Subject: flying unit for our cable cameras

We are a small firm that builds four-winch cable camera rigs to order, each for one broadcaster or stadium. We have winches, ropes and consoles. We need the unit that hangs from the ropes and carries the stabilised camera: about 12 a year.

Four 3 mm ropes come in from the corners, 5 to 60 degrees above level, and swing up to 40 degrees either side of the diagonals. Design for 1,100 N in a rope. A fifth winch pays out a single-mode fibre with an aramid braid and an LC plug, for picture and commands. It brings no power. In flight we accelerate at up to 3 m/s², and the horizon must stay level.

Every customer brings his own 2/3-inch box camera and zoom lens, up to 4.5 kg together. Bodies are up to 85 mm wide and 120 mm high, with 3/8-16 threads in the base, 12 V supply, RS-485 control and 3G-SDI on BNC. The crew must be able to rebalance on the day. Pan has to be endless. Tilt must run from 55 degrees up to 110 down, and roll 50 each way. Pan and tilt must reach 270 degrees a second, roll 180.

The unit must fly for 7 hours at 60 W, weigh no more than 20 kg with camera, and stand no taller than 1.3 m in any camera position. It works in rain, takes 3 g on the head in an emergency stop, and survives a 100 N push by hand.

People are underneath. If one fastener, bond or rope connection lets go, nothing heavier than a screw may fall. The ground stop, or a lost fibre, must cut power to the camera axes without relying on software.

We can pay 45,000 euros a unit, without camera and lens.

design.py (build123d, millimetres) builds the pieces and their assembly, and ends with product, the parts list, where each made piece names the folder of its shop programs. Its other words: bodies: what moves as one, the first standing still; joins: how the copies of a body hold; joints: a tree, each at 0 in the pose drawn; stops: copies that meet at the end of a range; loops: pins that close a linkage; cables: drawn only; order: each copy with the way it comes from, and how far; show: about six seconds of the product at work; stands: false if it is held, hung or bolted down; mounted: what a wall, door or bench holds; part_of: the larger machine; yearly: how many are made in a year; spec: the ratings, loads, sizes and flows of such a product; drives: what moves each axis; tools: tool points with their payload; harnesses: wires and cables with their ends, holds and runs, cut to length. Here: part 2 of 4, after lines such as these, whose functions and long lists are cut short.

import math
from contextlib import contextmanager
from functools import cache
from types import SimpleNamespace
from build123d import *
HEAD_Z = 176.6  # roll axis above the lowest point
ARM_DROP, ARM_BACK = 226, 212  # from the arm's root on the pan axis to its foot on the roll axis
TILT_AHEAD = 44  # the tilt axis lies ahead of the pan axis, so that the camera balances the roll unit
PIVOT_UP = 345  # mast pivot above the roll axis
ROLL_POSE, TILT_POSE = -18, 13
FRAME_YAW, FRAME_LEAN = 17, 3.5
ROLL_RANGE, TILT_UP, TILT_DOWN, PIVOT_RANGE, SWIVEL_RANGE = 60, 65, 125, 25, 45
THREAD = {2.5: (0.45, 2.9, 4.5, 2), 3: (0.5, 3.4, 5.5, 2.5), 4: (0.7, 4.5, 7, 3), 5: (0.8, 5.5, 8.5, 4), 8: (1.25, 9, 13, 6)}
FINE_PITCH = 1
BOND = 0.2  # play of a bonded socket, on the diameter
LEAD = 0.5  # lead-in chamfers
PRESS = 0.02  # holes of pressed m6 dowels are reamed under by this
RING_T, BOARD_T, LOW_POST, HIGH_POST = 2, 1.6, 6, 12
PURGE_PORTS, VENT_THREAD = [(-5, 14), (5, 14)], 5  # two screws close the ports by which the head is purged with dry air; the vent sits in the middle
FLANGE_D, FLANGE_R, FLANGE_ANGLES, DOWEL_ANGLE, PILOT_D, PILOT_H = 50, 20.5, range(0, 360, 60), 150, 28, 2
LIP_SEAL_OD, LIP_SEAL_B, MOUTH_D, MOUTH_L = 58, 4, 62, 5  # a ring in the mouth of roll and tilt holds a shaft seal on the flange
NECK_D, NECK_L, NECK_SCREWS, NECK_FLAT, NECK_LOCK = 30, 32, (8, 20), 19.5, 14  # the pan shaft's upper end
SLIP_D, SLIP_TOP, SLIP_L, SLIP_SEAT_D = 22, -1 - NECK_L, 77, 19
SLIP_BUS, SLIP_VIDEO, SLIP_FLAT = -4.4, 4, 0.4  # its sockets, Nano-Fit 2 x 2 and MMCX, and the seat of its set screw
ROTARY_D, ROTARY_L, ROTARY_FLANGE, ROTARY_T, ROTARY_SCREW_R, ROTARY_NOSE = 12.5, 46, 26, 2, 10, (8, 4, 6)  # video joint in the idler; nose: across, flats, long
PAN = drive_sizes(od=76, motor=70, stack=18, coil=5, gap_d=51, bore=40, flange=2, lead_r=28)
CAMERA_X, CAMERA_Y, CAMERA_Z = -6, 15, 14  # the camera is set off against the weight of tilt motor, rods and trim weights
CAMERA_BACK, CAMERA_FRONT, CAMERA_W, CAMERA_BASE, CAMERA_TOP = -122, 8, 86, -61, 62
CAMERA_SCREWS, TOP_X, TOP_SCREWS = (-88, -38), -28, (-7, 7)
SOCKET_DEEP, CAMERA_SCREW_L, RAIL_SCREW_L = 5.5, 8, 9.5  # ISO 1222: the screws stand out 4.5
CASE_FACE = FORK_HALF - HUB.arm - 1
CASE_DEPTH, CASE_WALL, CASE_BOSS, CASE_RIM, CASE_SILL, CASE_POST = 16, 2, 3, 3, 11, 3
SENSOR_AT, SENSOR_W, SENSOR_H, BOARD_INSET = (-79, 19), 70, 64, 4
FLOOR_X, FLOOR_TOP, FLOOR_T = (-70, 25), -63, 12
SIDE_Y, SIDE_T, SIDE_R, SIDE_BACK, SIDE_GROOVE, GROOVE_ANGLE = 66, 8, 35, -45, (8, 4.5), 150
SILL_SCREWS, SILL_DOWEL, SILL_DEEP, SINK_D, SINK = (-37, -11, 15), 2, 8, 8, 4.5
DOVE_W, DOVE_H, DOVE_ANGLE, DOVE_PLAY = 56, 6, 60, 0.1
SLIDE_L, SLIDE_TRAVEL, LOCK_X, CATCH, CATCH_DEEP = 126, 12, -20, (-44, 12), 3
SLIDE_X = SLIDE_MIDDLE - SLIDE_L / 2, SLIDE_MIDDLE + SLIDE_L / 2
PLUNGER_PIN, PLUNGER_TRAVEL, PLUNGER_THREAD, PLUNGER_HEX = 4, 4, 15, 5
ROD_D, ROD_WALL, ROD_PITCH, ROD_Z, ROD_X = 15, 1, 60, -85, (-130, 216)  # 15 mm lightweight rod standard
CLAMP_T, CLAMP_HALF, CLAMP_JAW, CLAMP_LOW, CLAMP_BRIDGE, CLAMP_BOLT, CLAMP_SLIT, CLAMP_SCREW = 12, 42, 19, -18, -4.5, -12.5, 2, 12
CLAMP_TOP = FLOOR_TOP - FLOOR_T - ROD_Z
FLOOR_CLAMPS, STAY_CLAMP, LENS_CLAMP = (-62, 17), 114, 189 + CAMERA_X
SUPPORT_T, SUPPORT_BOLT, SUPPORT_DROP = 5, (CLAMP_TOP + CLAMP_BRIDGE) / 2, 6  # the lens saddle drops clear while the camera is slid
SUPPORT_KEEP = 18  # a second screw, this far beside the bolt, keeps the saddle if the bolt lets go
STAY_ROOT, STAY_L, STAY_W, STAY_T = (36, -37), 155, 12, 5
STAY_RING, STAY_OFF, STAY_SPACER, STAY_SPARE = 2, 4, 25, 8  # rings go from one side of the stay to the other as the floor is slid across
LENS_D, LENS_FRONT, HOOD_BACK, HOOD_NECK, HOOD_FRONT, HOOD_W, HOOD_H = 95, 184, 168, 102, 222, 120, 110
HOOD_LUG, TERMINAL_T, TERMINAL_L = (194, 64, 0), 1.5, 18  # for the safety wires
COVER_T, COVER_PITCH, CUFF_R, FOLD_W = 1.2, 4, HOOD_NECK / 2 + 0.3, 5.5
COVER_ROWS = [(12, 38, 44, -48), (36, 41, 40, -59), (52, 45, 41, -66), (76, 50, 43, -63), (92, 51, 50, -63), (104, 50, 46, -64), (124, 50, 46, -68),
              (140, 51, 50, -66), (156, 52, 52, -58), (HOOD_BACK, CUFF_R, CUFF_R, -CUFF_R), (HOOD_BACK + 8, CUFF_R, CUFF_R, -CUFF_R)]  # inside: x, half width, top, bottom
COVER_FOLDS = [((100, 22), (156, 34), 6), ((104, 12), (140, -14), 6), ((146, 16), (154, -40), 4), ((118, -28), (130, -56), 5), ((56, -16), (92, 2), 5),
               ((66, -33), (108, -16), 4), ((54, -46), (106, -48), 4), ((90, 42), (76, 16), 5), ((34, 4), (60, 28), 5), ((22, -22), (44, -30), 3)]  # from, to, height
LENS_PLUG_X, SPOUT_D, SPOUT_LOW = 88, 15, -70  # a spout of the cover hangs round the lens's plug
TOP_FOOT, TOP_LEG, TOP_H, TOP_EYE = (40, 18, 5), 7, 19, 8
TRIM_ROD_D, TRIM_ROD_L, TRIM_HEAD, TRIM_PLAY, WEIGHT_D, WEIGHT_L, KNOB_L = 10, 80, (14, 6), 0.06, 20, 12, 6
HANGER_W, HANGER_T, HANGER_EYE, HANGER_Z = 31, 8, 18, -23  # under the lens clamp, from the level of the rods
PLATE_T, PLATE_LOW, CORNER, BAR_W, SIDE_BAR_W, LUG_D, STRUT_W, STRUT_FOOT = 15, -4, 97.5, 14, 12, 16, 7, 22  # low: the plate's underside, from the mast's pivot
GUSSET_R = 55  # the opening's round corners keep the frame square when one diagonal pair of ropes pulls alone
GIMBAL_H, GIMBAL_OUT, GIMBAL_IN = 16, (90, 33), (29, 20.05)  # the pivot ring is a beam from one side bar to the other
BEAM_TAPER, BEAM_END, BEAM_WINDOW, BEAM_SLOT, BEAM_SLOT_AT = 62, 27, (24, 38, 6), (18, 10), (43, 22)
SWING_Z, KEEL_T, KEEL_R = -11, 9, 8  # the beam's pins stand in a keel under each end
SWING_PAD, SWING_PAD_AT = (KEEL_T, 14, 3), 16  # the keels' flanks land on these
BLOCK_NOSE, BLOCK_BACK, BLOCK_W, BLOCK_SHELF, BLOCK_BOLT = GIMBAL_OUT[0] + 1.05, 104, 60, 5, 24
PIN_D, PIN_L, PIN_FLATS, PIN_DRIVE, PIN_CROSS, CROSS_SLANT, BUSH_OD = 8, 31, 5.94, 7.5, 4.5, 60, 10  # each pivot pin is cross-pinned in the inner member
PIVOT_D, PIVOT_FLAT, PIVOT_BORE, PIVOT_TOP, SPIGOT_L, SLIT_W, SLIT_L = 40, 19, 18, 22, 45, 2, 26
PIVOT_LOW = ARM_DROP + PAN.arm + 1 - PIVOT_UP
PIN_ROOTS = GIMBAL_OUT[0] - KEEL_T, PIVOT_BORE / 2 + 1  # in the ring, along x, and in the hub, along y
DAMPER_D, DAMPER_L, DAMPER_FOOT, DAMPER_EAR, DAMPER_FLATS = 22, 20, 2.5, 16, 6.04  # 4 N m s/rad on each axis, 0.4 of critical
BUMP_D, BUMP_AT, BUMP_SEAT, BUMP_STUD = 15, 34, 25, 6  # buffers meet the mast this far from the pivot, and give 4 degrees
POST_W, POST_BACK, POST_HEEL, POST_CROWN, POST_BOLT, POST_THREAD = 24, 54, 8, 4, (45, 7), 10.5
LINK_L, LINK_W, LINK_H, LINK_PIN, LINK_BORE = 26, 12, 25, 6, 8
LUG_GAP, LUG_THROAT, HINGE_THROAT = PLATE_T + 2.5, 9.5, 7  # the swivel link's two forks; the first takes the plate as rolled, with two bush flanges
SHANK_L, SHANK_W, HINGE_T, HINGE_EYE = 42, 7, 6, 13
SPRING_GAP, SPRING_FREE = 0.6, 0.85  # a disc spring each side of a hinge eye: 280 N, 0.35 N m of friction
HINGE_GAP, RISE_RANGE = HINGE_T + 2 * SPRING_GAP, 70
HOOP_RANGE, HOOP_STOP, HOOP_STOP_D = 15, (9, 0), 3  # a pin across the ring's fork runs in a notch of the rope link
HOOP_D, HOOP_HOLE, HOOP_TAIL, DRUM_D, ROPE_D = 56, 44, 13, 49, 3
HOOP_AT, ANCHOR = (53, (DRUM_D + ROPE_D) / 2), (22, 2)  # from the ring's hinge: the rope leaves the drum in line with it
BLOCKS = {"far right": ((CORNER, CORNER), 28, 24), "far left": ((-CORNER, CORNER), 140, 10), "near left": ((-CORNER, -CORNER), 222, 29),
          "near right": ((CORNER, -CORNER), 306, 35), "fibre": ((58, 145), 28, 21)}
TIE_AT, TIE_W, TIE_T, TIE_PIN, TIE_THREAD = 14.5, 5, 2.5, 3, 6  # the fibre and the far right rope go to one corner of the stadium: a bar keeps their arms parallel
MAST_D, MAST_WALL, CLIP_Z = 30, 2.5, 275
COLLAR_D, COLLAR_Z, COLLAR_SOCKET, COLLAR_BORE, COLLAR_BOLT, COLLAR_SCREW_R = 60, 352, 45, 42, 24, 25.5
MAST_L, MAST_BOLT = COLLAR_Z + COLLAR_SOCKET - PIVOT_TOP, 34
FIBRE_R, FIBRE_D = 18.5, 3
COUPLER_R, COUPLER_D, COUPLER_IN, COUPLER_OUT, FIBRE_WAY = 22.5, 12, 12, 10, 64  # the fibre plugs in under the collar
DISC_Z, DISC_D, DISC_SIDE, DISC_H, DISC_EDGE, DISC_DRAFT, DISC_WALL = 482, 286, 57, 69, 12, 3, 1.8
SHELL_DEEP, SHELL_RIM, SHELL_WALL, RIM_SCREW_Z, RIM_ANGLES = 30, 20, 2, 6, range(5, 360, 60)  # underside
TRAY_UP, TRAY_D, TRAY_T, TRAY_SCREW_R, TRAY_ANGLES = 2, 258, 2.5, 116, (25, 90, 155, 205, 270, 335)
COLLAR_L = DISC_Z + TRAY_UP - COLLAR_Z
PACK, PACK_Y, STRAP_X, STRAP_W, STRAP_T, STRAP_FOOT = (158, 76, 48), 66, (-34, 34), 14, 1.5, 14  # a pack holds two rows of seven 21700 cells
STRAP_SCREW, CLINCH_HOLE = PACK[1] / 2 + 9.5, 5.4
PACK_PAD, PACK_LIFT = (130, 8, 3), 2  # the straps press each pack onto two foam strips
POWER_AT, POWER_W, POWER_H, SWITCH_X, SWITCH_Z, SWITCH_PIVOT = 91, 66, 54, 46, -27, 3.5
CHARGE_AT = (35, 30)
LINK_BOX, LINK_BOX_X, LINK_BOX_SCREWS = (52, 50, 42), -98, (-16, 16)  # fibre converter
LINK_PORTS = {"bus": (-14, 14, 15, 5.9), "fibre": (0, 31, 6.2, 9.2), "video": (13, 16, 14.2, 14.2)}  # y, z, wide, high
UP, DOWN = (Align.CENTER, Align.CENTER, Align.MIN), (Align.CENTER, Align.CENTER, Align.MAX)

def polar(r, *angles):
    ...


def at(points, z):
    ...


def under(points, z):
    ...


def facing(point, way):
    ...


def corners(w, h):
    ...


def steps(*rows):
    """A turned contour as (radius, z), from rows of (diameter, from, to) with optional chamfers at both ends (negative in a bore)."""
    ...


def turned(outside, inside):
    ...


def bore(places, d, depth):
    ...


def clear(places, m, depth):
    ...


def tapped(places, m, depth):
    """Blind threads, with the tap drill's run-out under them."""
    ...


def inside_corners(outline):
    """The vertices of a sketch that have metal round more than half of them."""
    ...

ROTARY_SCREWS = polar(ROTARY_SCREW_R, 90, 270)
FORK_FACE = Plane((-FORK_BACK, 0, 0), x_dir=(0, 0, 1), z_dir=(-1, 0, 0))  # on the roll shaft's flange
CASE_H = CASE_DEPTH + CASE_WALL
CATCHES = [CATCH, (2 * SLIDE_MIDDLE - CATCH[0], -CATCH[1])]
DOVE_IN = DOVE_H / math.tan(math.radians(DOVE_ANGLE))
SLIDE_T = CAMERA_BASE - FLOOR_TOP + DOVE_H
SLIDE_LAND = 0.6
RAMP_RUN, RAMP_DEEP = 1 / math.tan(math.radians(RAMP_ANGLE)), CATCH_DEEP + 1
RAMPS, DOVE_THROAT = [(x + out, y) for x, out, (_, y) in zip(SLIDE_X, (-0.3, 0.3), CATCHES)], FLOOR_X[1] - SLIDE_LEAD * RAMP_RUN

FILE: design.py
def make_slide_plate():
    half = DOVE_W / 2 - DOVE_PLAY
    with BuildPart() as part:
        with BuildSketch(Plane.YZ.offset(SLIDE_X[0])):
            with Locations((0, DOVE_H / 2)):
                Trapezoid(2 * half, DOVE_H, DOVE_ANGLE)
            Rectangle(2 * (half - DOVE_IN), SLIDE_T, align=(Align.CENTER, Align.MIN))
            Rectangle(2 * (half - SLIDE_LAND), 3 * SLIDE_T, mode=Mode.INTERSECT)
        extrude(amount=SLIDE_L)
        with Locations(*RAMPS):  # either end rides over the catch
            Cone(RAMP_DEEP * RAMP_RUN, 0, RAMP_DEEP, align=UP, mode=Mode.SUBTRACT)
        screws = under([(x, 0) for x in CAMERA_SCREWS], 0)
        bore(screws, 10, SLIDE_T)  # 3/8-16 UNC camera screws, ISO 1222
        bore(screws, 17, SINK)
        with BuildSketch():  # the catch springs in here and keeps the plate from sliding out
            with Locations(*CATCHES):
                SlotOverall(2 * SLIDE_TRAVEL + PLUNGER_PIN, 5)
        extrude(amount=CATCH_DEEP, mode=Mode.SUBTRACT)
    return part.part


ROD_HOLES = [(-ROD_PITCH / 2, 0), (ROD_PITCH / 2, 0)]


def make_rod_clamp():
    with BuildPart() as part:
        with BuildSketch() as outline:
            half = [(CLAMP_JAW, CLAMP_BRIDGE), (CLAMP_JAW, CLAMP_LOW), (CLAMP_HALF, CLAMP_LOW), (CLAMP_HALF, CLAMP_TOP)]
            Polygon(*half, *[(-x, y) for x, y in half[::-1]], align=None)
            for row, radius in enumerate((1.5, 3.2, 6)):
                fillet([v for v in outline.vertices() if abs(v.Y - (CLAMP_LOW, CLAMP_BRIDGE, CLAMP_TOP)[row]) < 0.01], radius)
            with Locations(*ROD_HOLES):
                Circle(ROD_D / 2, mode=Mode.SUBTRACT)
                Rectangle(CLAMP_SLIT, 20, align=(Align.CENTER, Align.MAX), mode=Mode.SUBTRACT)
        extrude(amount=CLAMP_T)
        ends = [facing((i * CLAMP_HALF, CLAMP_BOLT, CLAMP_T / 2), (i, 0, 0)) for i in (-1, 1)]
        clear(ends, 4, CLAMP_HALF - ROD_PITCH / 2)
        bore(ends, 4, CLAMP_HALF - CLAMP_JAW)
        clear([facing((x, CLAMP_TOP, CLAMP_T / 2), (0, 1, 0)) for x in (-CLAMP_SCREW, CLAMP_SCREW)], 4, 20)
        clear(under([(0, SUPPORT_BOLT)], 0), 5, CLAMP_T)
        tapped(under([(SUPPORT_KEEP, SUPPORT_BOLT)], 0), 3, 6)
    return part.part


def tube(d, hole, length):
    with BuildPart() as part:
        Cylinder(d / 2, length, align=UP)
        Hole(hole / 2)
    return part.part


LENS_ROD = steps((ROD_D, 0, ROD_X[1] - ROD_X[0], 0.4, 0.4)), steps((ROD_D - 2 * ROD_WALL, 0, ROD_X[1] - ROD_X[0]))


def make_lens_rod():
    with BuildPart() as part:
        turned(*LENS_ROD)
    return part.part


LENS_PAD_T, LENS_PAD_PRESS = 3, 0.6  # rubber takes up the tolerances between mount and saddle
LENS_SEAT_R = HOOD_NECK / 2 + LENS_PAD_T - LENS_PAD_PRESS


def make_lens_pad():
    with BuildPart() as part:
        with BuildSketch():
            Circle(LENS_SEAT_R)
            Circle(LENS_SEAT_R - LENS_PAD_T, mode=Mode.SUBTRACT)
            Rectangle(30, HOOD_NECK, align=(Align.CENTER, Align.MAX), mode=Mode.INTERSECT)
        extrude(amount=SUPPORT_T)
    return part.part


def make_lens_saddle():
    """Origin on the optical axis; the rods guide its flanks."""
    bolt = ROD_Z + SUPPORT_BOLT
    with BuildPart() as part:
        with BuildSketch():
            with Locations((0, bolt - 12)):
                RectangleRounded(ROD_PITCH - ROD_D - 0.4, 45, 2, align=(Align.CENTER, Align.MIN))
            Circle(LENS_SEAT_R, mode=Mode.SUBTRACT)
            with Locations((0, bolt + 2.5 + SUPPORT_DROP)):  # for the bolt's square neck
                Rectangle(5.3, SUPPORT_DROP + 7, align=(Align.CENTER, Align.MAX), mode=Mode.SUBTRACT)
            with Locations((0, -64)):
                SlotOverall(30, 9, mode=Mode.SUBTRACT)
            with Locations((SUPPORT_KEEP, bolt + SUPPORT_DROP / 2 - 1)):
                SlotCenterToCenter(SUPPORT_DROP + 2, THREAD[3][1], rotation=90, mode=Mode.SUBTRACT)
        extrude(amount=SUPPORT_T)
    return part.part


STAY_RUN = Vector(STAY_CLAMP - STAY_ROOT[0], CAMERA_Z + ROD_Z + CLAMP_BOLT - STAY_ROOT[1])
STAY_GAP = CASE_FACE - CASE_BOSS + STAY_OFF + CAMERA_Y - CLAMP_HALF


def make_rod_stay():
    with BuildPart() as part:
        with BuildSketch():
            with Locations((STAY_L / 2, 0)):
                SlotCenterToCenter(STAY_L, STAY_W)
            Circle(THREAD[4][1] / 2, mode=Mode.SUBTRACT)
            with Locations((0.68 * STAY_L, 0)):  # the clamp moves out along the rods with longer lenses
                SlotCenterToCenter(0.55 * STAY_L, THREAD[4][1], mode=Mode.SUBTRACT)
        extrude(amount=STAY_T)
    return part.part


TOP_LEGS = [(i * (TOP_FOOT[0] - TOP_LEG) / 2, 0) for i in (-1, 1)]
TOP_WIRE = Plane((-TOP_FOOT[0] / 2, 0, TOP_EYE), x_dir=(0, 1, 0), z_dir=(-1, 0, 0)).location


def make_top_clamp():
    """A foot with two eyes for a trim rod, and a knob in each."""
    long, wide, seat = TOP_FOOT
    with BuildPart() as part:
        with BuildSketch(Plane.YZ):
            Rectangle(wide, TOP_H, align=(Align.CENTER, Align.MIN))
            with Locations((0, TOP_H)):
                Circle(wide / 2)
                Circle(TRIM_ROD_D / 2, mode=Mode.SUBTRACT)
        extrude(amount=long / 2, both=True)
        with Locations((0, 0, seat)):
            Box(long - 2 * TOP_LEG, wide, 2 * TOP_H, align=UP, mode=Mode.SUBTRACT)
        bore([Pos(x, 0, seat) for x in TOP_SCREWS], 6.8, seat)  # 1/4-20 UNC
        bore(at(TOP_LEGS, TOP_H + wide / 2), 3, wide / 2)
        bore([TOP_WIRE], 4, TOP_LEG)
    return part.part


HANGER_SCREWS = [facing((i * CLAMP_SCREW, CLAMP_BRIDGE, CLAMP_T / 2), (0, 1, 0)) for i in (-1, 1)]
HANGER_KNOB = facing((0, HANGER_Z - HANGER_EYE / 2, CLAMP_T / 2), (0, -1, 0))


def make_trim_hanger():
    """Drawn where it sits under a rod clamp."""
    with BuildPart() as part:
        with BuildSketch() as outline:
            with Locations((0, CLAMP_BRIDGE)):
                RectangleRounded(HANGER_W, HANGER_T, 1, align=(Align.CENTER, Align.MAX))
            with Locations((0, HANGER_Z)):
                Circle(HANGER_EYE / 2)
                Rectangle(HANGER_EYE, HANGER_EYE, align=(Align.CENTER, Align.MIN))
            fillet(inside_corners(outline), 3.2)
        extrude(amount=CLAMP_T)
        bore([Pos(0, HANGER_Z, CLAMP_T)], TRIM_ROD_D, CLAMP_T)
        bore(HANGER_SCREWS, 4, HANGER_T + 2)
        bore([HANGER_KNOB], 3, HANGER_EYE / 2)
    return part.part


def cover_section(x, out):
    """Points round the cloth at x, `out` from its inside: an oval between the rows, lifted by the folds."""
    a, b = next(pair for pair in zip(COVER_ROWS, COVER_ROWS[1:]) if pair[1][0] >= x)
    share = (1 - math.cos(math.pi * (x - a[0]) / (b[0] - a[0]))) / 2
    half, top, low = (u + (v - u) * share for u, v in zip(a[1:], b[1:]))
    for u, v in polar(1, *range(183, 543, 6)):
        spot, lifts = Vector(x, (top + low) / 2 + u * (top - low) / 2), []
        for start, end, high in COVER_FOLDS:
            run, off = Vector(end) - Vector(start), spot - Vector(start)
            aside = (off - run * min(max(off.dot(run) / run.dot(run), 0), 1)).length
            lifts.append(high * math.exp(-(aside / FOLD_W) ** 2))
        yield spot.Y + u * out, v * (half + out + math.hypot(*lifts))


@cache
def cover_loft(out):
    """The rain cover's skin, or the room inside it: x along the lens, y up."""
    with BuildPart() as part:
        for x in range(COVER_ROWS[0][0], COVER_ROWS[-1][0] + 1, COVER_PITCH):
            points = list(cover_section(x, out))
            with BuildSketch(Plane.YZ.offset(x)):
                with BuildLine():
                    add(Edge.make_spline(points, periodic=True, parameters=list(range(len(points) + 1))))
                make_face()
        loft()
        with Locations(facing((LENS_PLUG_X, SPOUT_LOW, 0), (0, 1, 0))):
            Cylinder(SPOUT_D / 2 + out, LENS_D / 2, align=UP)
    return part.part


def make_near_rain_cover():
    skin, room = cover_loft(COVER_T), cover_loft(0)
    with BuildPart() as part:
        add(skin)
        add(room, mode=Mode.SUBTRACT)
        split(bisect_by=Plane.XY)
    return part.part


def make_far_rain_cover():
    near = make_near_rain_cover()
    with BuildPart() as part:
        add(near.mirror(Plane.XY))
    return part.part


# ---- Frame, pivot and rope arms
BLOCK_BOLTS = [(i * CORNER, j * BLOCK_BOLT) for i in (-1, 1) for j in (-1, 1)]
POST_HOLES = [(i * POST_BOLT[0], j * POST_BOLT[1]) for i in (-1, 1) for j in (-1, 1)]
SWIVELS = [spot for spot, _, _ in BLOCKS.values()]
TIE_RUN = Vector(SWIVELS[-1]) - Vector(SWIVELS[0])


def make_frame_plate():
    """Four thin bars with a gusset and a lug at each corner."""
    x, y = SWIVELS[-1]
    with BuildPart() as part:
        with BuildSketch() as outline:
            RectangleRounded(2 * CORNER + SIDE_BAR_W, 2 * CORNER + BAR_W, LUG_D / 2)
            for foot in (x, STRUT_FOOT):  # two struts carry the fibre's lug
                with Locations(((x + foot) / 2, (y + CORNER) / 2)):
                    Rectangle(math.hypot(x - foot, y - CORNER), STRUT_W, rotation=math.degrees(math.atan2(y - CORNER, x - foot)))
            with Locations(*SWIVELS):
                Circle(LUG_D / 2)
            fillet(inside_corners(outline), 3)
            RectangleRounded(2 * CORNER - SIDE_BAR_W, 2 * CORNER - BAR_W, GUSSET_R, mode=Mode.SUBTRACT)
        extrude(amount=PLATE_T)
        clear(under(BLOCK_BOLTS, 0), 4, PLATE_T)
        bore(under(SWIVELS, 0), LINK_BORE, PLATE_T)
    return part.part


def damper_screws(face):
    return [face * Pos(i * DAMPER_EAR, 0, 0) for i in (-1, 1)]


BLOCK_DAMPER = Plane((BLOCK_BACK, 0, 0), x_dir=(0, 1, 0), z_dir=(1, 0, 0)).location
BLOCK_TOP, SHELF_TOP, BLOCK_THREAD = PLATE_LOW - SWING_Z, -KEEL_R - SWING_PAD[2], 13.5
RING_DAMPER = Plane((0, -GIMBAL_OUT[1], 0), x_dir=(1, 0, 0), z_dir=(0, -1, 0)).location
RING_ENDS = [facing((i * GIMBAL_OUT[0], 0, SWING_Z), (i, 0, 0)) for i in (-1, 1)]
RING_CROSS = [Pos(i * (PIN_ROOTS[0] + PIN_CROSS), 0, SWING_Z) * Rot(180, 0, 0) for i in (-1, 1)]
HUB_CROSS = [Pos(0, i * (PIN_ROOTS[1] + PIN_CROSS), 0) * Rot(0, CROSS_SLANT, 0) for i in (-1, 1)]  # slanted, so that a drift passes over the ring
BEAM_WINDOWS = [(i * (PIN_ROOTS[0] - BEAM_WINDOW[0] / 2), 0) for i in (-1, 1)]
BEAM_SLOTS = [(i * BEAM_SLOT_AT[0], j * BEAM_SLOT_AT[1]) for i in (-1, 1) for j in (-1, 1)]
KEEL_H, KEEL_TIP = KEEL_R - SWING_Z - GIMBAL_H / 2, KEEL_R * math.tan(math.radians(PIVOT_RANGE / 2))
KEEL = [(KEEL_TIP, SWING_Z - KEEL_R), (KEEL_TIP + KEEL_H / math.tan(math.radians(PIVOT_RANGE)), -GIMBAL_H / 2)]  # one flank, as (y, z)


def make_pivot_block():
    """Hangs under a side bar; the origin lies on the swing axis."""
    low = SHELF_TOP - BLOCK_SHELF
    with BuildPart() as part:
        with BuildSketch(Plane.YZ.offset(PIN_ROOTS[0])) as outline:
            with Locations((0, low)):
                Rectangle(BLOCK_W, BLOCK_TOP - low, align=(Align.CENTER, Align.MIN))
            fillet(outline.vertices().group_by(Axis.Y)[0], 4)
        extrude(amount=BLOCK_BACK - PIN_ROOTS[0])
        with Locations((BLOCK_NOSE, 0, SHELF_TOP)):
            Box(BLOCK_W, BLOCK_W, BLOCK_W, align=(Align.MAX, Align.CENTER, Align.MIN), mode=Mode.SUBTRACT)
        tapped(at(BLOCK_BOLTS[2:], BLOCK_TOP), 4, BLOCK_THREAD)
        bore([BLOCK_DAMPER], BUSH_OD, BLOCK_BACK - BLOCK_NOSE)
        bore(damper_screws(BLOCK_DAMPER), 4, BLOCK_BACK - BLOCK_NOSE)
    return part.part


def make_swing_pad():
    with BuildPart() as part:
        with BuildSketch():
            RectangleRounded(*SWING_PAD[:2], 1)
        extrude(amount=SWING_PAD[2])
    return part.part


def make_pivot_ring():
    end, side = GIMBAL_OUT
    with BuildPart() as part:
        with BuildSketch() as outline:
            half = [(BEAM_TAPER, -side), (end, -BEAM_END), (end, BEAM_END), (BEAM_TAPER, side)]
            Polygon(*half, *[(-x, -y) for x, y in half], align=None)
            fillet(outline.vertices(), 1.5)
            RectangleRounded(2 * GIMBAL_IN[0], 2 * GIMBAL_IN[1], 9, mode=Mode.SUBTRACT)
            with Locations(*BEAM_WINDOWS):
                RectangleRounded(*BEAM_WINDOW, mode=Mode.SUBTRACT)
            with Locations(*BEAM_SLOTS):
                SlotOverall(*BEAM_SLOT, mode=Mode.SUBTRACT)
        extrude(amount=GIMBAL_H / 2, both=True)
        with BuildSketch(Plane.YZ.offset(-end), Plane.YZ.offset(end - KEEL_T)):
            Polygon(*KEEL, *[(-y, z) for y, z in KEEL[::-1]], align=None)
        extrude(amount=KEEL_T)
        bore(RING_ENDS, PIN_D, KEEL_T)
        bore([RING_DAMPER], BUSH_OD, 2 * side)
        bore(damper_screws(RING_DAMPER), 4, side - GIMBAL_IN[1])
        bore([place * Pos(0, 0, KEEL_R) for place in RING_CROSS], 3, GIMBAL_H + KEEL_H)
        clear(at(POST_HOLES, GIMBAL_H / 2), 4, GIMBAL_H)
    return part.part


PIVOT_PIN = steps((PIN_D - 0.02, 0, PIN_L, LEAD, LEAD)), [(0, 0), (0, PIN_L)]


def make_pivot_pin():
    with BuildPart() as part:
        turned(*PIVOT_PIN)
        with Locations(*[(0, i * (PIN_FLATS + PIN_D) / 2, PIN_L) for i in (-1, 1)]):  # flats for the damper
            Box(PIN_D, PIN_D, PIN_DRIVE, align=DOWN, mode=Mode.SUBTRACT)
        bore([facing((0, PIN_D / 2, PIN_CROSS), (0, 1, 0))], 3, PIN_D)
    return part.part


BUMP_FACE = Rot(0, PIVOT_RANGE, 0) * facing((BUMP_SEAT, 0, BUMP_AT), (-1, 0, 0))


def make_buffer_post():
    """Stands on the beam; the origin lies on the mast's pivot."""
    low, lean = GIMBAL_H / 2, math.tan(math.radians(PIVOT_RANGE))
    x, _, z = (Rot(0, PIVOT_RANGE, 0) * Pos(BUMP_SEAT, 0, BUMP_AT + BUMP_D / 2 + 1)).position
    with BuildPart() as part:
        with BuildSketch(Plane.XZ) as side:
            Polygon((x - (z - low) * lean, low), (POST_BACK, low), (POST_BACK, low + POST_HEEL), (x + POST_CROWN, z), (x, z), align=None)
            fillet([v for v in side.vertices() if v.X > x + 1 and v.Y > low + 1], 3)
        extrude(amount=POST_W / 2, both=True)
        tapped(under(POST_HOLES[2:], low), 4, POST_THREAD)
        tapped([BUMP_FACE], 4, BUMP_STUD + 1.5)
    return part.part


PIVOT_HUB = (steps((PIVOT_D, PIVOT_LOW, PIVOT_TOP, LEAD, 2), (MAST_D - 2 * MAST_WALL - BOND, PIVOT_TOP, PIVOT_TOP + SPIGOT_L, 0, 1)),
             steps((NECK_D, PIVOT_LOW, PIVOT_LOW + NECK_L + 1, -LEAD, 0), (PIVOT_BORE, PIVOT_LOW + NECK_L + 1, PIVOT_TOP + SPIGOT_L)))
HUB_BOLTS = [PIVOT_LOW + z for z in NECK_SCREWS] + [PIVOT_TOP + MAST_BOLT]


def make_pivot_hub():
    with BuildPart() as part:
        turned(*PIVOT_HUB)
        for flat, z, high in ((PIVOT_FLAT, -GIMBAL_H, GIMBAL_H + PIVOT_TOP), (NECK_FLAT, PIVOT_LOW, SLIT_L)):
            with Locations(*[(0, i * (flat + 1), z) for i in (-1, 1)]):
                Box(PIVOT_D, 2, high, align=UP, mode=Mode.SUBTRACT)
        with Locations((0, 0, PIVOT_LOW)):  # four screws draw the slit socket onto the pan shaft, and any one of them carries the head
            Box(2 * PIVOT_D, SLIT_W, SLIT_L, align=UP, mode=Mode.SUBTRACT)
        bore([facing((0, PIVOT_FLAT, 0), (0, 1, 0))], PIN_D, PIVOT_D)
        bore([place * Pos(0, 0, PIVOT_D / 2) for place in HUB_CROSS], 3, PIVOT_D)
        bore([facing((0, PIVOT_D / 2, z), (0, 1, 0)) for z in HUB_BOLTS], 5.1, PIVOT_D)
    return part.part


def make_swivel_link():
    """Two forks at right angles: one turns on a lug of the frame, the other holds the rope link."""
    with BuildPart() as part:
        with BuildSketch(Plane.XZ):
            with Locations((LINK_L, 0)):
                Circle(LINK_H / 2)
                Rectangle(LINK_L + LINK_W, LINK_H, align=(Align.MAX, Align.CENTER))
            with Locations((LUG_THROAT, 0)):
                RectangleRounded(LINK_L, LUG_GAP, 3.2, align=(Align.MAX, Align.CENTER), mode=Mode.SUBTRACT)
        extrude(amount=LINK_W, both=True)
        with BuildSketch():
            with Locations((LINK_L, 0)):
                SlotCenterToCenter(2 * LINK_L, LINK_W)
            with Locations((LINK_L - HINGE_THROAT, 0)):
                Rectangle(LINK_L, HINGE_GAP, align=(Align.MIN, Align.CENTER), mode=Mode.SUBTRACT)
        extrude(amount=LINK_H, both=True, mode=Mode.INTERSECT)
        bore([Pos(0, 0, LINK_H / 2), facing((LINK_L, LINK_W / 2, 0), (0, 1, 0))], LINK_PIN, LINK_H)
        tapped(under([(TIE_AT, 0)], -LINK_H / 2), 3, TIE_THREAD + 1)
    return part.part


HINGE_EYES = [(0, 0), (SHANK_L, 0)]


def make_rope_link():
    """Two heels on its inner eye meet the fork's throat, with the link level and fully raised"""
    r = HINGE_EYE / 2
    heel = [(0, 0), (0.5 - r, 0), (-HINGE_THROAT, -2.5), (-HINGE_THROAT, 0.5 - r), (0, 0.5 - r)]
    flank = [(Rot(0, 0, HOOP_RANGE) * Pos(HOOP_STOP[0] + x, HOOP_STOP_D / 2)).position for x in (-1.5, 4)]
    with BuildPart() as part:
        with BuildSketch() as outline:
            Rectangle(SHANK_L, SHANK_W, align=(Align.MIN, Align.CENTER))
            with Locations(*HINGE_EYES):
                Circle(r)
            fillet(inside_corners(outline), 6)
            Polygon(*heel, align=None)
            Polygon(*[(x, -y) for x, y in heel[::-1]], align=None, rotation=-RISE_RANGE)
            with Locations(HINGE_EYES[1]):
                RectangleRounded(HOOP_STOP[0] + 1, HINGE_EYE - 0.4, 1, align=(Align.MIN, Align.CENTER))
                Polygon(*[(p.X, -p.Y) for p in flank], *[(p.X, p.Y) for p in flank[::-1]], align=None, mode=Mode.SUBTRACT)
        extrude(amount=HINGE_T)
        bore(under(HINGE_EYES, 0), LINK_BORE, HINGE_T)
    return part.part


def make_tie_bar():
    with BuildPart() as part:
        with BuildSketch():
            Rectangle(TIE_RUN.length, TIE_W, align=(Align.MIN, Align.CENTER))
            with Locations((0, 0), (TIE_RUN.length, 0)):
                Circle(4.5)
                Circle(2.1, mode=Mode.SUBTRACT)
        extrude(amount=TIE_T)
    return part.part


def make_rope_ring():
    """A hollow drum between two thin flanges, which run on as a fork to the rope link."""
    r, (x, y) = HOOP_TAIL / 2, HOOP_AT
    with BuildPart() as part:
        with BuildSketch() as outline:
            Circle(r)
            Polygon((0, -r), (x, y - HOOP_D / 2), (x, r + 2 * ANCHOR[1]), (0, r), align=None)
            with Locations(HOOP_AT):
                Circle(HOOP_D / 2)
            fillet(inside_corners(outline), 7)
        extrude(amount=LINK_W / 2, both=True)
        Box(4 * HOOP_D, 4 * HOOP_D, HINGE_GAP, mode=Mode.SUBTRACT)
        with Locations(HOOP_AT):
            Cylinder(DRUM_D / 2, LINK_W)
        bore(at([HOOP_AT], LINK_W / 2), HOOP_HOLE, LINK_W)
        bore([Pos(0, 0, LINK_W / 2)], LINK_PIN, LINK_W)
        bore(at([ANCHOR], LINK_W / 2), LINK_PIN - PRESS, LINK_W)
        bore(at([HOOP_STOP], LINK_W / 2), HOOP_STOP_D - PRESS, LINK_W)
    return part.part


# ---- Mast and disc
MAST_HOLES = (MAST_BOLT, MAST_L - COLLAR_SOCKET + COLLAR_BOLT)
COLLAR = steps((COLLAR_D, 0, COLLAR_L, LEAD, LEAD)), steps((MAST_D + BOND, 0, COLLAR_SOCKET, -LEAD, 0), (25, COLLAR_SOCKET, COLLAR_SOCKET + 3), (COLLAR_BORE, COLLAR_SOCKET + 3, COLLAR_L, 0, -LEAD))
COLLAR_SCREWS, COLLAR_SEAT, COLLAR_SINK = polar(COLLAR_SCREW_R, 45, 135, 225, 315), 21, 14


def make_mast():
    stock = tube(MAST_D, MAST_D - 2 * MAST_WALL, MAST_L)
    with BuildPart() as part:
        add(stock)
        bore([facing((0, MAST_D, z), (0, 1, 0)) for z in MAST_HOLES], 5.1, 2 * MAST_D)
    return part.part


def make_fibre_clip():
    with BuildPart() as part:
        with BuildSketch():
            Circle(MAST_D / 2 + 1.8)
            with Locations((FIBRE_R, 0)):
                Circle(FIBRE_D / 2 + 1.8)
                Circle(FIBRE_D / 2 + 0.1, mode=Mode.SUBTRACT)
                Rectangle(2 * FIBRE_D, 0.7 * FIBRE_D, align=(Align.MIN, Align.CENTER), mode=Mode.SUBTRACT)  # the fibre is pressed in from the side
            Circle((MAST_D + BOND) / 2, mode=Mode.SUBTRACT)
        extrude(amount=9, both=True)
    return part.part


def make_collar():
    with BuildPart() as part:
        turned(*COLLAR)
        sides = [facing((0, i * COLLAR_D / 2, COLLAR_BOLT), (0, i, 0)) for i in (-1, 1)]
        bore(sides, 5.1, COLLAR_D / 2)
        bore(sides, COLLAR_SINK, COLLAR_D / 2 - COLLAR_SEAT)
        bore(under([(COUPLER_R, 0)], 0), COUPLER_D, COUPLER_IN + 1)
        bore(under([(COUPLER_R, 0)], 0), COUPLER_D - FINE_PITCH, FIBRE_WAY)
        tapped(at(COLLAR_SCREWS, COLLAR_L), 5, 12)
    return part.part


def disc_radius(z, inset=0):
    return DISC_D / 2 - inset - z * math.tan(math.radians(DISC_DRAFT))


def rim_places(inset):
    return [Rot(0, 0, a) * Pos(disc_radius(RIM_SCREW_Z), 0, RIM_SCREW_Z) * Rot(0, 90 - DISC_DRAFT, 0) * Pos(0, 0, -inset) for a in RIM_ANGLES]


def disc_dome(inset, low=0):
    with BuildPart() as part:
        with BuildSketch(Plane.XZ) as section:
            edge = (disc_radius(DISC_SIDE - inset, inset), DISC_SIDE - inset)
            with BuildLine():
                Polyline((0, DISC_H - inset), (0, low), (disc_radius(low, inset), low), edge)
                TangentArc((0, DISC_H - inset), edge, tangent=(1, 0))
            make_face()
            fillet(section.vertices().sort_by_distance((*edge, 0))[0], DISC_EDGE - inset)
        revolve(axis=Axis.Z)
    return part.part


def make_disc_cover():
    skin, room = disc_dome(0), disc_dome(DISC_WALL, -1)
    with BuildPart() as part:
        add(skin)
        add(room, mode=Mode.SUBTRACT)
        clear(rim_places(-1), 4, 5)
    return part.part


TRAY_SCREWS = polar(TRAY_SCREW_R, *TRAY_ANGLES)
SEAL_Z, SEAL_CORD, SEAL_ROOM = 15, 4, 2.7  # foam cord, for the scatter of a printed and a formed rim
SEAL_D = 2 * disc_radius(SEAL_Z, DISC_WALL + SEAL_ROOM)
SHELL_GAP = DISC_WALL + 0.4


def make_disc_shell():
    rim, top, neck = disc_radius(0, SHELL_GAP), disc_radius(SHELL_RIM, SHELL_GAP), COLLAR_D / 2 + 0.2
    with BuildPart() as part:
        turned([(neck, -SHELL_DEEP), (neck + 6, -SHELL_DEEP), (rim - 4, -5), (rim, 0), (top, SHELL_RIM)],
               [(neck, 6 - SHELL_DEEP), (neck + 2, 6 - SHELL_DEEP), (neck + 6, SHELL_WALL - SHELL_DEEP), (rim - 4, SHELL_WALL - 5), (top - 4, SHELL_RIM)])
        with BuildSketch(Plane.XZ):  # groove of the cover's seal
            with Locations((disc_radius(SEAL_Z, DISC_WALL), SEAL_Z)):
                Rectangle(2 * SEAL_ROOM, 1.4 * SEAL_CORD)
        revolve(axis=Axis.Z, mode=Mode.SUBTRACT)
        with Locations(*rim_places(SHELL_GAP + 2)):
            Cylinder(5, 7, align=DOWN)
        bore(rim_places(SHELL_GAP - 1), 5, 8.5)
        with Locations(*at(TRAY_SCREWS, TRAY_UP)):
            Cylinder(4.5, 10.6, align=DOWN)
        bore(at(TRAY_SCREWS, TRAY_UP), 5, 8.5)
        for spot, hole, room in (((SWITCH_X, 0), 6.3, 14), (CHARGE_AT, 12.3, 19)):  # level wells for the main switch and the charging socket
            with Locations((*spot, SWITCH_Z)):
                Cylinder(12, 6, align=UP)
            bore(at([spot], SWITCH_Z + 13), 19, 10)
            bore(under([spot], SWITCH_Z), hole, 4)
            bore(at([spot], SWITCH_Z), room, 4)
    return part.part


STRAP_SCREWS = [(x, i * PACK_Y + j * STRAP_SCREW) for x in STRAP_X for i in (-1, 1) for j in (-1, 1)]
POWER_POSTS = [(POWER_AT + x, y) for x, y in corners(POWER_W, POWER_H)]
CONVERTER_SCREWS = [(LINK_BOX_X + x, 0) for x in LINK_BOX_SCREWS]


def make_tray():
    with BuildPart() as part:
        with BuildSketch():
            Circle(TRAY_D / 2)
            Circle(COLLAR_BORE / 2 - 1, mode=Mode.SUBTRACT)
            with GridLocations(46, 2 * PACK_Y, 3, 2):
                RectangleRounded(36, 54, 8, mode=Mode.SUBTRACT)
            with Locations((SWITCH_X, 0)):
                Circle(9, mode=Mode.SUBTRACT)
        extrude(amount=TRAY_T)
        clear(under(COLLAR_SCREWS, 0), 5, TRAY_T)
        clear(under(TRAY_SCREWS + CONVERTER_SCREWS, 0), 4, TRAY_T)
        bore(under(STRAP_SCREWS, 0), CLINCH_HOLE, TRAY_T)
        bore(under(POWER_POSTS, 0), 2.5, TRAY_T)
    return part.part


STRAP_HALF, STRAP_H = PACK[1] / 2 + 0.5, PACK_LIFT + PACK[2] - STRAP_T


def make_pack_strap():
    a, h, t, end = STRAP_HALF, STRAP_H, STRAP_T, PACK[1] / 2 + STRAP_FOOT
    with BuildPart() as part:
        with BuildSketch(Plane.XZ) as section:
            half = [(a, h), (a, 0), (end, 0), (end, t), (a + t, t), (a + t, h + t)]
            Polygon(*half, *[(-x, y) for x, y in half[::-1]], align=None)
            for spots, radius in (([(a, h), (a + t, t)], t), ([(a, 0), (a + t, h + t)], 2 * t)):
                fillet([v for v in section.vertices() if any(math.dist((abs(v.X), v.Y), p) < 0.01 for p in spots)], radius)
        extrude(amount=STRAP_W / 2, both=True)
        clear(under([(-STRAP_SCREW, 0), (STRAP_SCREW, 0)], 0), 4, t)
    return part.part


# ---- Cable holders
BRIDGE, BRIDGE_AT, COAX_D, GROOVE_CLIP_R = (5, 10, 9), 17.2, 1.8, 29

def make_tie_bridge():
    """The loom lies on it along x, and the tie passes under its top."""
    with BuildPart() as part:
        Box(*BRIDGE, align=UP)
        fillet(part.edges().filter_by(Axis.X).group_by(Axis.Z)[-1], 1.5)
        with Locations((0, 0, BRIDGE[2] - 3)):
            Box(2.8, BRIDGE[1], 2, mode=Mode.SUBTRACT)
    return part.part


def make_groove_clip():
    wide, high = SIDE_GROOVE
    with BuildPart() as part:
        Box(8, wide - 2 * BOND, high, align=UP)
        bore([facing((4, 0, high / 2), (1, 0, 0))], COAX_D, 8)
        with Locations((0, 0, high)):
            Box(8, 0.7 * COAX_D, high, mode=Mode.SUBTRACT)
    return part.part


# ---- Bought parts
def make_screw(d, length, button=False, head=None):
    """Socket screw: ISO 4762, ISO 7380, or with a head of (across, high, key)."""
    across, high, key = head or ((round(1.9 * d - 0.01, 1), 0.55 * d, 0.62 * d) if button else (THREAD[d][2], d, THREAD[d][3]))
    with BuildPart() as part:
        Cylinder(across / 2, high, align=UP)
        fillet(part.edges().sort_by(Axis.Z)[-1], (0.8 if button else 0.1) * high)
        Cylinder(d / 2, length, align=DOWN)
        with BuildSketch(Plane.XY.offset(high)):
            RegularPolygon(key / 2, 6, major_radius=False)
        extrude(amount=-0.55 * high, mode=Mode.SUBTRACT)
    return part.part


def make_shoulder_screw(d, length, threaded):
    """Head as ISO 7379; the origin lies under the head."""
    shoulder = make_screw(d - 0.03, length, head={4: (7, 3, 2), 6: (10, 4.5, 3)}[d])
    with BuildPart() as part:
        add(shoulder)
        Cylinder((d - 1) / 2, length + threaded, align=DOWN)
    return part.part


def make_carriage_bolt():
    """DIN 603, M5 x 25."""
    with BuildPart() as part:
        Cylinder(6.5, 3, align=UP)
        fillet(part.edges().sort_by(Axis.Z)[-1], 2.6)
        Box(5, 5, 3.5, align=DOWN)
        Cylinder(2.48, 25, align=DOWN)
    return part.part


def make_lock_nut(d):
    flats, body, high = {4: (7, 3.2, 5), 5: (8, 4.7, 6.2), 6: (8, 2, 2), 8: (13, 4, 4), 12: (14, 3, 3)}[d]
    with BuildPart() as part:
        with BuildSketch():
            RegularPolygon(flats / 2, 6, major_radius=False)
        extrude(amount=body)
        Cylinder(0.45 * flats, high, align=UP)
        Hole(d / 2)
    return part.part


def make_pin(d, length, align=UP):
    with BuildPart() as part:
        Cylinder(d / 2, length, align=align)
        chamfer(part.edges().filter_by(GeomType.CIRCLE), 0.3)
    return part.part


def make_disc_spring():
    """DIN 2093 B 12.5, unloaded."""
    d, hole, t = 12.5, 6.2, 0.5
    with BuildPart() as part:
        turned(steps((d, SPRING_FREE - t, SPRING_FREE)), steps((hole, 0, t)))
    return part.part


def make_clinch_nut():
    with BuildPart() as part:
        turned(steps((CLINCH_HOLE, -0.9, 0), (7.9, 0, 2)), steps((4, -0.9, 2)))
    return part.part


def make_pack_pad():
    with BuildPart() as part:
        Box(*PACK_PAD, align=UP)
    return part.part


def make_insert():
    with BuildPart() as part:
        Cylinder(2.5, 6, align=DOWN)
        Hole(2)
    return part.part


def make_standoff(length):
    with BuildPart() as part:
        with BuildSketch():
            RegularPolygon(2.5, 6, major_radius=False)
        extrude(amount=length)
        Cylinder(1.25, 6, align=DOWN)
        bore([Pos(0, 0, length)], 2.5, min(length - 1, 7))
    return part.part


def make_o_ring(d, cord):
    with BuildPart() as part:
        Torus((d + cord) / 2, cord / 2)
    return part.part


def make_bush(d, length, flange):
    """ISO 3547; the origin lies under the flange."""
    with BuildPart() as part:
        turned(steps((d + 2, 1 - length, 0, 0.3, 0), (flange, 0, 1)), steps((d + 0.02, 1 - length, 1)))
    return part.part


def make_lip_seal():
    with BuildPart() as part:
        r, lip = LIP_SEAL_OD / 2 + 0.1, FLANGE_D / 2 - 0.15
        turned([(r, 0), (r, LIP_SEAL_B)], [(lip + 0.8, 0), (lip, 1.6), (lip + 0.7, 2.2), (lip + 1.5, 1.2), (r - 1.4, 1.2), (r - 1.4, LIP_SEAL_B)])
    return part.part


def make_damper_case():
    with BuildPart() as part:
        with BuildSketch():
            SlotCenterToCenter(2 * DAMPER_EAR, 8.4)
        extrude(amount=DAMPER_FOOT)
        Cylinder(DAMPER_D / 2, DAMPER_L, align=UP)
        chamfer(part.edges().sort_by(Axis.Z)[-1], 1)
        bore(under([(0, 0)], 0), 12.1, 14)
        bore(damper_screws(Pos(0, 0, DAMPER_FOOT)), 4.3, DAMPER_FOOT)
    return part.part


def make_damper_rotor():
    """Drawn where it sits on a pivot pin."""
    with BuildPart() as part:
        with Locations((0, 0, PIN_L - PIN_DRIVE)):
            Cylinder(6, 13, align=UP)
        with BuildSketch():
            Circle(PIN_D / 2)
            Rectangle(PIN_D, DAMPER_FLATS, mode=Mode.INTERSECT)
        extrude(amount=PIN_L + 1, mode=Mode.SUBTRACT)
    return part.part


def make_bump():
    """A stud buffer, as long as the gap to the mast."""
    with BuildPart() as part:
        turned(steps((4, -BUMP_STUD, 0), (BUMP_D, 0, BUMP_SEAT - MAST_D / 2, 0, 1)), [(0, -BUMP_STUD), (0, BUMP_SEAT - MAST_D / 2)])
    return part.part


def make_plunger_body():
    with BuildPart() as part:
        Cylinder(4, PLUNGER_THREAD, align=DOWN)
        with BuildSketch():
            RegularPolygon(5, 6, major_radius=False)
        extrude(amount=PLUNGER_HEX)
        Hole(PLUNGER_PIN / 2 + 0.03)
    return part.part


def make_plunger_pin():
    tip, knob = -PLUNGER_THREAD - PLUNGER_TRAVEL, PLUNGER_HEX
    with BuildPart() as part:
        turned(steps((PLUNGER_PIN, tip, knob, 0.3, 0), (11, knob, knob + 9), (18, knob + 10, knob + 17, 1, 3)), [(0, tip), (0, knob + 17)])
    return part.part


def make_eye_terminal():
    """Swaged on a safety wire, which leaves along x."""
    with BuildPart() as part:
        Cylinder(4.25, TERMINAL_T, align=UP)
        Box(8, 3.6, TERMINAL_T, align=(Align.MIN, Align.CENTER, Align.MIN))
        with Locations(facing((TERMINAL_L, 0, 2.1), (1, 0, 0))):
            Cylinder(2, TERMINAL_L - 6, align=DOWN)
        Hole(2.15)
    return part.part


def make_rotary_case():
    with BuildPart() as part:
        turned(steps((10, -5.5, -ROTARY_T, LEAD, 0), (ROTARY_FLANGE, -ROTARY_T, 0), (ROTARY_D, 0, ROTARY_L, 0, LEAD)), [(0, -5.5), (0, ROTARY_L)])
        bore([Pos(0, 0, ROTARY_L)], ROTARY_NOSE[0] + 0.1, 2)
        bore([Pos(0, 0, ROTARY_L - 2)], 10.1, 10)
        clear(at(ROTARY_SCREWS, 0), 2.5, ROTARY_T)
    return part.part


def make_rotary_nose():
    across, flats, long = ROTARY_NOSE
    with BuildPart() as part:
        turned(steps((10, ROTARY_L - 11.95, ROTARY_L - 2.05), (across, ROTARY_L - 2.05, ROTARY_L + long, 0, LEAD)), [(0, ROTARY_L - 11.95), (0, ROTARY_L + long)])
        with Locations(*[(0, i * (flats + across) / 2, ROTARY_L) for i in (-1, 1)]):
            Box(across, across, long, align=UP, mode=Mode.SUBTRACT)
    return part.part


def make_panel_socket(fibre):
    """Sealed, with an M12 x 1 thread behind its flange: for an LC plug, or M12 A-coded to IEC 61076-2-101."""
    with BuildPart() as part:
        turned(steps((COUPLER_D, -COUPLER_IN, 0, LEAD, 0), (14.4, 0, 3), (COUPLER_D, 3, COUPLER_OUT, 0, 0.3)), [(0, -COUPLER_IN), (0, COUPLER_OUT)])
        Box(20, 13, 40, mode=Mode.INTERSECT)
        with BuildSketch(Plane.XY.offset(COUPLER_OUT)):
            if fibre:
                Rectangle(*LINK_PORTS["fibre"][2:])
            else:
                Circle(4.2)
                with PolarLocations(2.5, 4):
                    Circle(0.5, mode=Mode.SUBTRACT)
        extrude(amount=-COUPLER_OUT, mode=Mode.SUBTRACT)
    return part.part


def make_race(d, od, wide, outer):
    """One ring of a ball bearing; the outer one carries balls and seals."""
    parting = d + 0.3 * (od - d)
    with BuildPart() as part:
        if outer:
            turned(steps((od, 0, wide, 0.3, 0.3)), steps((od + d - parting, 0, 0.5), (parting + 0.1, 0.5, wide - 0.5), (od + d - parting, wide - 0.5, wide)))
        else:
            turned(steps((parting, 0, wide)), steps((d, 0, wide, -0.3, -0.3)))
    return part.part


def make_stator(s):
    with BuildPart() as part:
        turned(steps((s.motor, 0, s.stack)), steps((s.gap_d, 0, s.stack)))
        with PolarLocations(s.gap_d / 2, 18):
            Box(2.4, 1.2, s.stack, align=UP, mode=Mode.SUBTRACT)
    return part.part


def make_windings(s):
    with BuildPart() as part:
        for z, edge in ((-s.coil, (1, 0)), (s.stack, (0, 1))):
            turned(steps((s.motor - 4, z, z + s.coil, *edge)), steps((s.gap_d + 2.6, z, z + s.coil)))
        with Locations((0, 0, -s.coil), (0, 0, s.stack + s.coil)):
            with PolarLocations(s.motor / 2 - 5, 18):
                Box(12, 1, 1.5 * s.coil, mode=Mode.SUBTRACT)
    return part.part


def make_rotor(s):
    with BuildPart() as part:
        turned(steps((s.gap_d - 1.2, -2, s.stack + 2)), steps((s.bore, -2, s.stack + 2, -LEAD, -LEAD)))
        with PolarLocations(s.gap_d / 2, 20):
            Box(6, 0.5, 3 * s.stack, mode=Mode.SUBTRACT)
    return part.part


def make_slip_ring_case():
    with BuildPart() as part:
        Cylinder(SLIP_D / 2, SLIP_L, align=UP)
        chamfer(part.edges().filter_by(GeomType.CIRCLE), LEAD)
        bore([Pos(0, 0, SLIP_L)], 9.1, 4)
        bore([Pos(0, 0, SLIP_L - 3)], 14.1, SLIP_L - 13)
        bore([facing((SLIP_D / 2, 0, NECK_L - NECK_LOCK), (1, 0, 0))], 4, SLIP_FLAT)
        bore(under([(SLIP_VIDEO, 0)], 0), 8.2, 4)
        with Locations((SLIP_BUS, 0, 0)):
            Box(6.7, 6.7, 12, mode=Mode.SUBTRACT)
    return part.part


def make_slip_ring_rotor():
    with BuildPart() as part:
        turned(steps((14, 10.05, SLIP_L - 3.05), (9, SLIP_L - 3.05, SLIP_L + 3)), [(0, 10.05), (0, SLIP_L + 3)])
    return part.part


def make_pack():
    with BuildPart() as part:
        Box(*PACK, align=UP)
        fillet(part.edges().filter_by(Axis.Z), 4)
        fillet(part.edges().group_by(Axis.Z)[-1], 3)
        with Locations(*[(x, 0, PACK[2] - STRAP_T) for x in STRAP_X]):
            Box(STRAP_W + 0.6, PACK[1], 5, align=UP, mode=Mode.SUBTRACT)
    return part.part


def make_converter():
    with BuildPart() as part:
        Box(*LINK_BOX, align=UP)
        fillet(part.edges().filter_by(Axis.X), 3)
        with Locations((0, 0, LINK_BOX[2])):
            with GridLocations(0, 6, 1, 7):
                Box(LINK_BOX[0], 3, 4, mode=Mode.SUBTRACT)
        bore(under([(x, 0) for x in LINK_BOX_SCREWS], 0), 4, 8)
        for y, z, wide, high in LINK_PORTS.values():
            with Locations((LINK_BOX[0] / 2, y, z)):
                Box(20, wide, high, mode=Mode.SUBTRACT)
        with Locations(facing((LINK_BOX[0] / 2, *LINK_PORTS["video"][:2]), (1, 0, 0))):
            Cylinder(4.8, 10, align=DOWN)
    return part.part


def make_switch():
    with BuildPart() as part:
        with Locations((0, 0, -3)):
            Box(13, 8, 10, align=DOWN)
            with GridLocations(4.7, 0, 2, 1):
                Box(0.8, 2, 14, align=DOWN)
            Cylinder(3, 9, align=UP)
        with Locations((0, 0, SWITCH_PIVOT)):
            Sphere(2.25, mode=Mode.SUBTRACT)
            Cone(1.3, 2.1, 2.5, align=UP, mode=Mode.SUBTRACT)
    return part.part


def make_switch_lever():
    with BuildPart() as part:
        Sphere(2.2)
        Cone(1.1, 1.25, 8, align=UP)
    return part.part


def make_vent():
    with BuildPart() as part:
        with BuildSketch():
            RegularPolygon(6.5, 6, major_radius=False)
        extrude(amount=2.5)
        turned(steps((8, -VENT_THREAD, 2.5, LEAD, 0), (10, 2.5, 3.3), (12.5, 3.3, 5.5, 0, 1)), [(0, -VENT_THREAD), (0, 5.5)])
        bore(under([(0, 0)], -VENT_THREAD), 4, VENT_THREAD)
    return part.part


GLAND_L, GLAND_THREAD = 16, 11


def make_gland():
    with BuildPart() as part:
        with BuildSketch():
            RegularPolygon(5.5, 6, major_radius=False)
        extrude(amount=10)
        Cylinder(5, GLAND_L, align=UP)
        fillet(part.edges().sort_by(Axis.Z)[-1], 2.5)
        Cylinder(4, GLAND_THREAD, align=DOWN)
        Hole(2.05)
    return part.part


def make_thumb_screw(d, length):
    """DIN 464."""
    with BuildPart() as part:
        turned(steps((d, -length, 0), (2 * d, 0, 1.5 * d), (4 * d, 1.5 * d, 2.3 * d, 0.4, 0.4)), [(0, -length), (0, 2.3 * d)])
        with PolarLocations(2 * d, 18):
            Cylinder(0.5, 6 * d, mode=Mode.SUBTRACT)
    return part.part


def make_knurled_nut():
    """DIN 466, M5."""
    with BuildPart() as part:
        turned(steps((10, 0, 6.5), (20, 6.5, 11.5, 0.4, 0.4)), steps((5, 0, 11.5)))
        with PolarLocations(10, 18):
            Cylinder(0.5, 30, mode=Mode.SUBTRACT)
    return part.part


def make_lever():
    with BuildPart() as part:
        turned(steps((4, -20, 0), (8, 0, 4), (13, 4, 18, 0, 1.5)), [(0, -20), (0, 18)])
        for x, z, wide, high in ((0, 12, 8, 7), (18, 16, 7, 6), (40, 21, 9, 5)):
            with BuildSketch(Plane((x, 0, z), x_dir=(0, 1, 0), z_dir=(1, 0, 0))):
                Ellipse(wide / 2, high / 2)
        loft()
    return part.part


# Camera, lens and hood have their origin on the optical axis, over the tilt axis when the slide stands in its middle
VIDEO_SOCKET = Plane((CAMERA_BACK, 8, 18), x_dir=(0, 1, 0), z_dir=(-1, 0, 0)).location  # BNC 75 ohm
REMOTE_SOCKET = Plane((CAMERA_BACK, -5, -20), x_dir=(0, 0, -1), z_dir=(-1, 0, 0)).location  # the pan-tilt head socket: 12 V and serial control
LENS_SOCKET = Plane((LENS_PLUG_X, 0, -65.5), x_dir=(0, -1, 0), z_dir=(0, 0, -1)).location  # under the servo unit
PLUG_TAIL = (18, 0, 9)
MOUNT_D, MOUNT_DEPTH = 42, 8  # B4 bayonet, 48 mm flange distance
CLAW_H, CLAW_W, CLAW_T, CLAW_TURN = 2.5, 14, 2.5, 45  # its three claws
CLAW_PLANE = Plane.YZ.offset(CAMERA_FRONT - MOUNT_DEPTH)


def make_camera():
    with BuildPart() as part:
        with Locations(((CAMERA_BACK + CAMERA_FRONT) / 2, 0, CAMERA_BASE)):
            Box(CAMERA_FRONT - CAMERA_BACK, CAMERA_W, CAMERA_TOP - CAMERA_BASE, align=UP)
        fillet(part.edges().filter_by(Axis.Y).group_by(Axis.Z)[-1].sort_by(Axis.X)[0], 14)
        fillet(part.faces().filter_by(Axis.Y).edges(), 4)
        with Locations(Plane.XZ.offset(-CAMERA_W / 2) * Pos(-80, 30)):  # vents
            with GridLocations(7, 0, 7, 1):
                Box(3, 30, 3, mode=Mode.SUBTRACT)
        bore([facing((CAMERA_FRONT, 0, 0), (1, 0, 0))], MOUNT_D, MOUNT_DEPTH + 4)
        with BuildSketch(CLAW_PLANE):
            Circle(MOUNT_D / 2 + CLAW_H + 2)
        extrude(amount=CLAW_T, mode=Mode.SUBTRACT)
        with BuildSketch(CLAW_PLANE):
            with PolarLocations(MOUNT_D / 2, 3, CLAW_TURN):
                Rectangle(2 * CLAW_H + 1, CLAW_W + 1)
        extrude(amount=MOUNT_DEPTH, mode=Mode.SUBTRACT)
        bore(under([(x, 0) for x in CAMERA_SCREWS], CAMERA_BASE), 9.525, SOCKET_DEEP)
        bore([Pos(TOP_X + x, 0, CAMERA_TOP) for x in TOP_SCREWS], 6.35, SOCKET_DEEP)
        bore([VIDEO_SOCKET], 9.6, 6)
        bore([REMOTE_SOCKET], 9, 8)
    return part.part


def make_angle_plug(d, nose, reach):
    """A low right-angle plug; its cable leaves along x."""
    with BuildPart() as part:
        Cylinder(d / 2, 16, align=UP)
        chamfer(part.edges().sort_by(Axis.Z)[-1], 1.5)
        Cylinder(nose / 2, reach, align=DOWN)
        with Locations(facing(PLUG_TAIL, (1, 0, 0))):
            Cylinder(4, PLUG_TAIL[0], align=DOWN)
    return part.part


def about_x(points):
    with BuildSketch() as section:
        Polygon(*[(x, r) for r, x in points[::-1]], align=None)
    revolve(section.sketch, Axis.X)


def make_lens():
    back = CAMERA_FRONT - MOUNT_DEPTH
    with BuildPart() as part:
        about_x([(0, back), *steps((MOUNT_D, back, CAMERA_FRONT), (66, CAMERA_FRONT, 40, 1, 0), (74, 40, 54, 1, 1), (70, 54, 60), (78, 60, 92, 1, 1), (74, 92, 100), (84, 100, 138, 1, 0),
                                   (LENS_D, 138, LENS_FRONT, 1, 1)), (42, LENS_FRONT), (42, LENS_FRONT - 12), (0, LENS_FRONT - 12)])
        with BuildSketch(CLAW_PLANE):
            with PolarLocations(MOUNT_D / 2, 3):
                Rectangle(2 * CLAW_H, CLAW_W)
        extrude(amount=CLAW_T)
        with BuildSketch(Plane.YZ.offset(50)):  # servo unit for zoom, focus and iris
            with Locations((0, -42)):
                RectangleRounded(48, 36, 14)
        extrude(amount=66)
        with Locations(LENS_SOCKET):
            Cylinder(7, 6, align=DOWN)
        bore([LENS_SOCKET], 9, 8)
    return part.part


def make_cover_strap():
    front, cuff = COVER_ROWS[-1][0], CUFF_R + COVER_T
    with BuildPart() as part:
        about_x([(cuff, HOOD_BACK), (cuff + 1.5, HOOD_BACK), (cuff + 1.5, front + 1.5), (HOOD_NECK / 2, front + 1.5), (HOOD_NECK / 2, front), (cuff, front)])
    return part.part


def make_front_glass():
    with BuildPart() as part:
        with BuildSketch():
            with BuildLine():
                Polyline((LENS_FRONT - 1, 0), (LENS_FRONT - 12, 0), (LENS_FRONT - 12, 42), (LENS_FRONT - 9, 42))
                TangentArc((LENS_FRONT - 1, 0), (LENS_FRONT - 9, 42), tangent=(0, 1))
            make_face()
        revolve(axis=Axis.X)
    return part.part


def make_hood():
    with BuildPart() as part:
        for wall, mode in ((0, Mode.ADD), (2.5, Mode.SUBTRACT)):
            for x, wide, high, radius in ((LENS_FRONT + wall, HOOD_NECK + 4, HOOD_NECK + 2, 42), (LENS_FRONT + 16, HOOD_W - 6, HOOD_H - 4, 24), (HOOD_FRONT, HOOD_W, HOOD_H, 16)):
                with BuildSketch(Plane.YZ.offset(x)):
                    RectangleRounded(wide - 2 * wall, high - 2 * wall, radius - wall)
            loft(mode=mode)
        about_x([*steps((HOOD_NECK, HOOD_BACK, LENS_FRONT)), (LENS_D / 2, LENS_FRONT), (LENS_D / 2, HOOD_BACK)])
        bore([facing((LENS_FRONT + 5, 0, 0), (1, 0, 0))], 88, 6)
        with Locations(facing(HOOD_LUG, (0, 1, 0))):
            Cylinder(5, 9, align=DOWN)
            Cylinder(2, 8, align=DOWN, mode=Mode.SUBTRACT)
    return part.part


# ---- Where the links stand
def frame(origin, x, z):
    return Plane(origin, x_dir=x, z_dir=z).location


def point(place, x=0, y=0, z=0):
    return [round(v, 3) for v in (place * Pos(x, y, z)).position]


def way(place, x=0, y=0, z=1):
    return [round(v, 6) for v in ((place * Pos(x, y, z)).position - place.position).normalized()]


X, Y, Z, BACK, NEAR, LOW = (1, 0, 0), (0, 1, 0), (0, 0, 1), (-1, 0, 0), (0, -1, 0), (0, 0, -1)
FLIP = Rot(180, 0, 0)
HEAD = Pos(0, 0, HEAD_Z)
MAST = HEAD * Pos(0, 0, PIVOT_UP) * Rot(0, 0, FRAME_YAW)
FRAME = MAST * Rot(0, FRAME_LEAN, 0)
SWING = FRAME * Pos(0, 0, SWING_Z)
DISC = MAST * Pos(0, 0, DISC_Z)
TRAY = DISC * Pos(0, 0, TRAY_UP + TRAY_T)
FORK = HEAD * Pos(TILT_AHEAD, 0, 0) * Rot(ROLL_POSE, 0, 0)
CRADLE = FORK * Rot(0, TILT_POSE, 0)
BED = CRADLE * Pos(0, CAMERA_Y, CAMERA_Z)  # the optical axis, over the tilt axis
CAMERA = BED * Pos(CAMERA_X, 0, 0)
CASE = CRADLE * frame((0, CASE_H + CASE_BOSS - CASE_FACE, 0), X, NEAR)
SIDE = CRADLE * frame((0, SIDE_Y + SIDE_T, 0), X, NEAR)
FLOOR = BED * Pos(0, 0, FLOOR_TOP - FLOOR_T)
SENSOR = CASE * frame((*SENSOR_AT, CASE_DEPTH - CASE_POST), BACK, LOW)
POWER = TRAY * Pos(POWER_AT, 0, LOW_POST)
SWITCH = DISC * Pos(SWITCH_X, 0, SWITCH_Z) * FLIP
CHARGE = DISC * Pos(*CHARGE_AT, SWITCH_Z) * FLIP
COUPLER = MAST * Pos(COUPLER_R, 0, COLLAR_Z) * FLIP
FORK_HUB = FORK * FORK_FACE.location
# Each unit's housing, then its shaft
PAN_UNIT, PAN_SHAFT = HEAD * frame((0, 0, ARM_DROP + PAN.arm), BACK, LOW), MAST * frame((0, 0, PIVOT_LOW - 1), BACK, LOW)
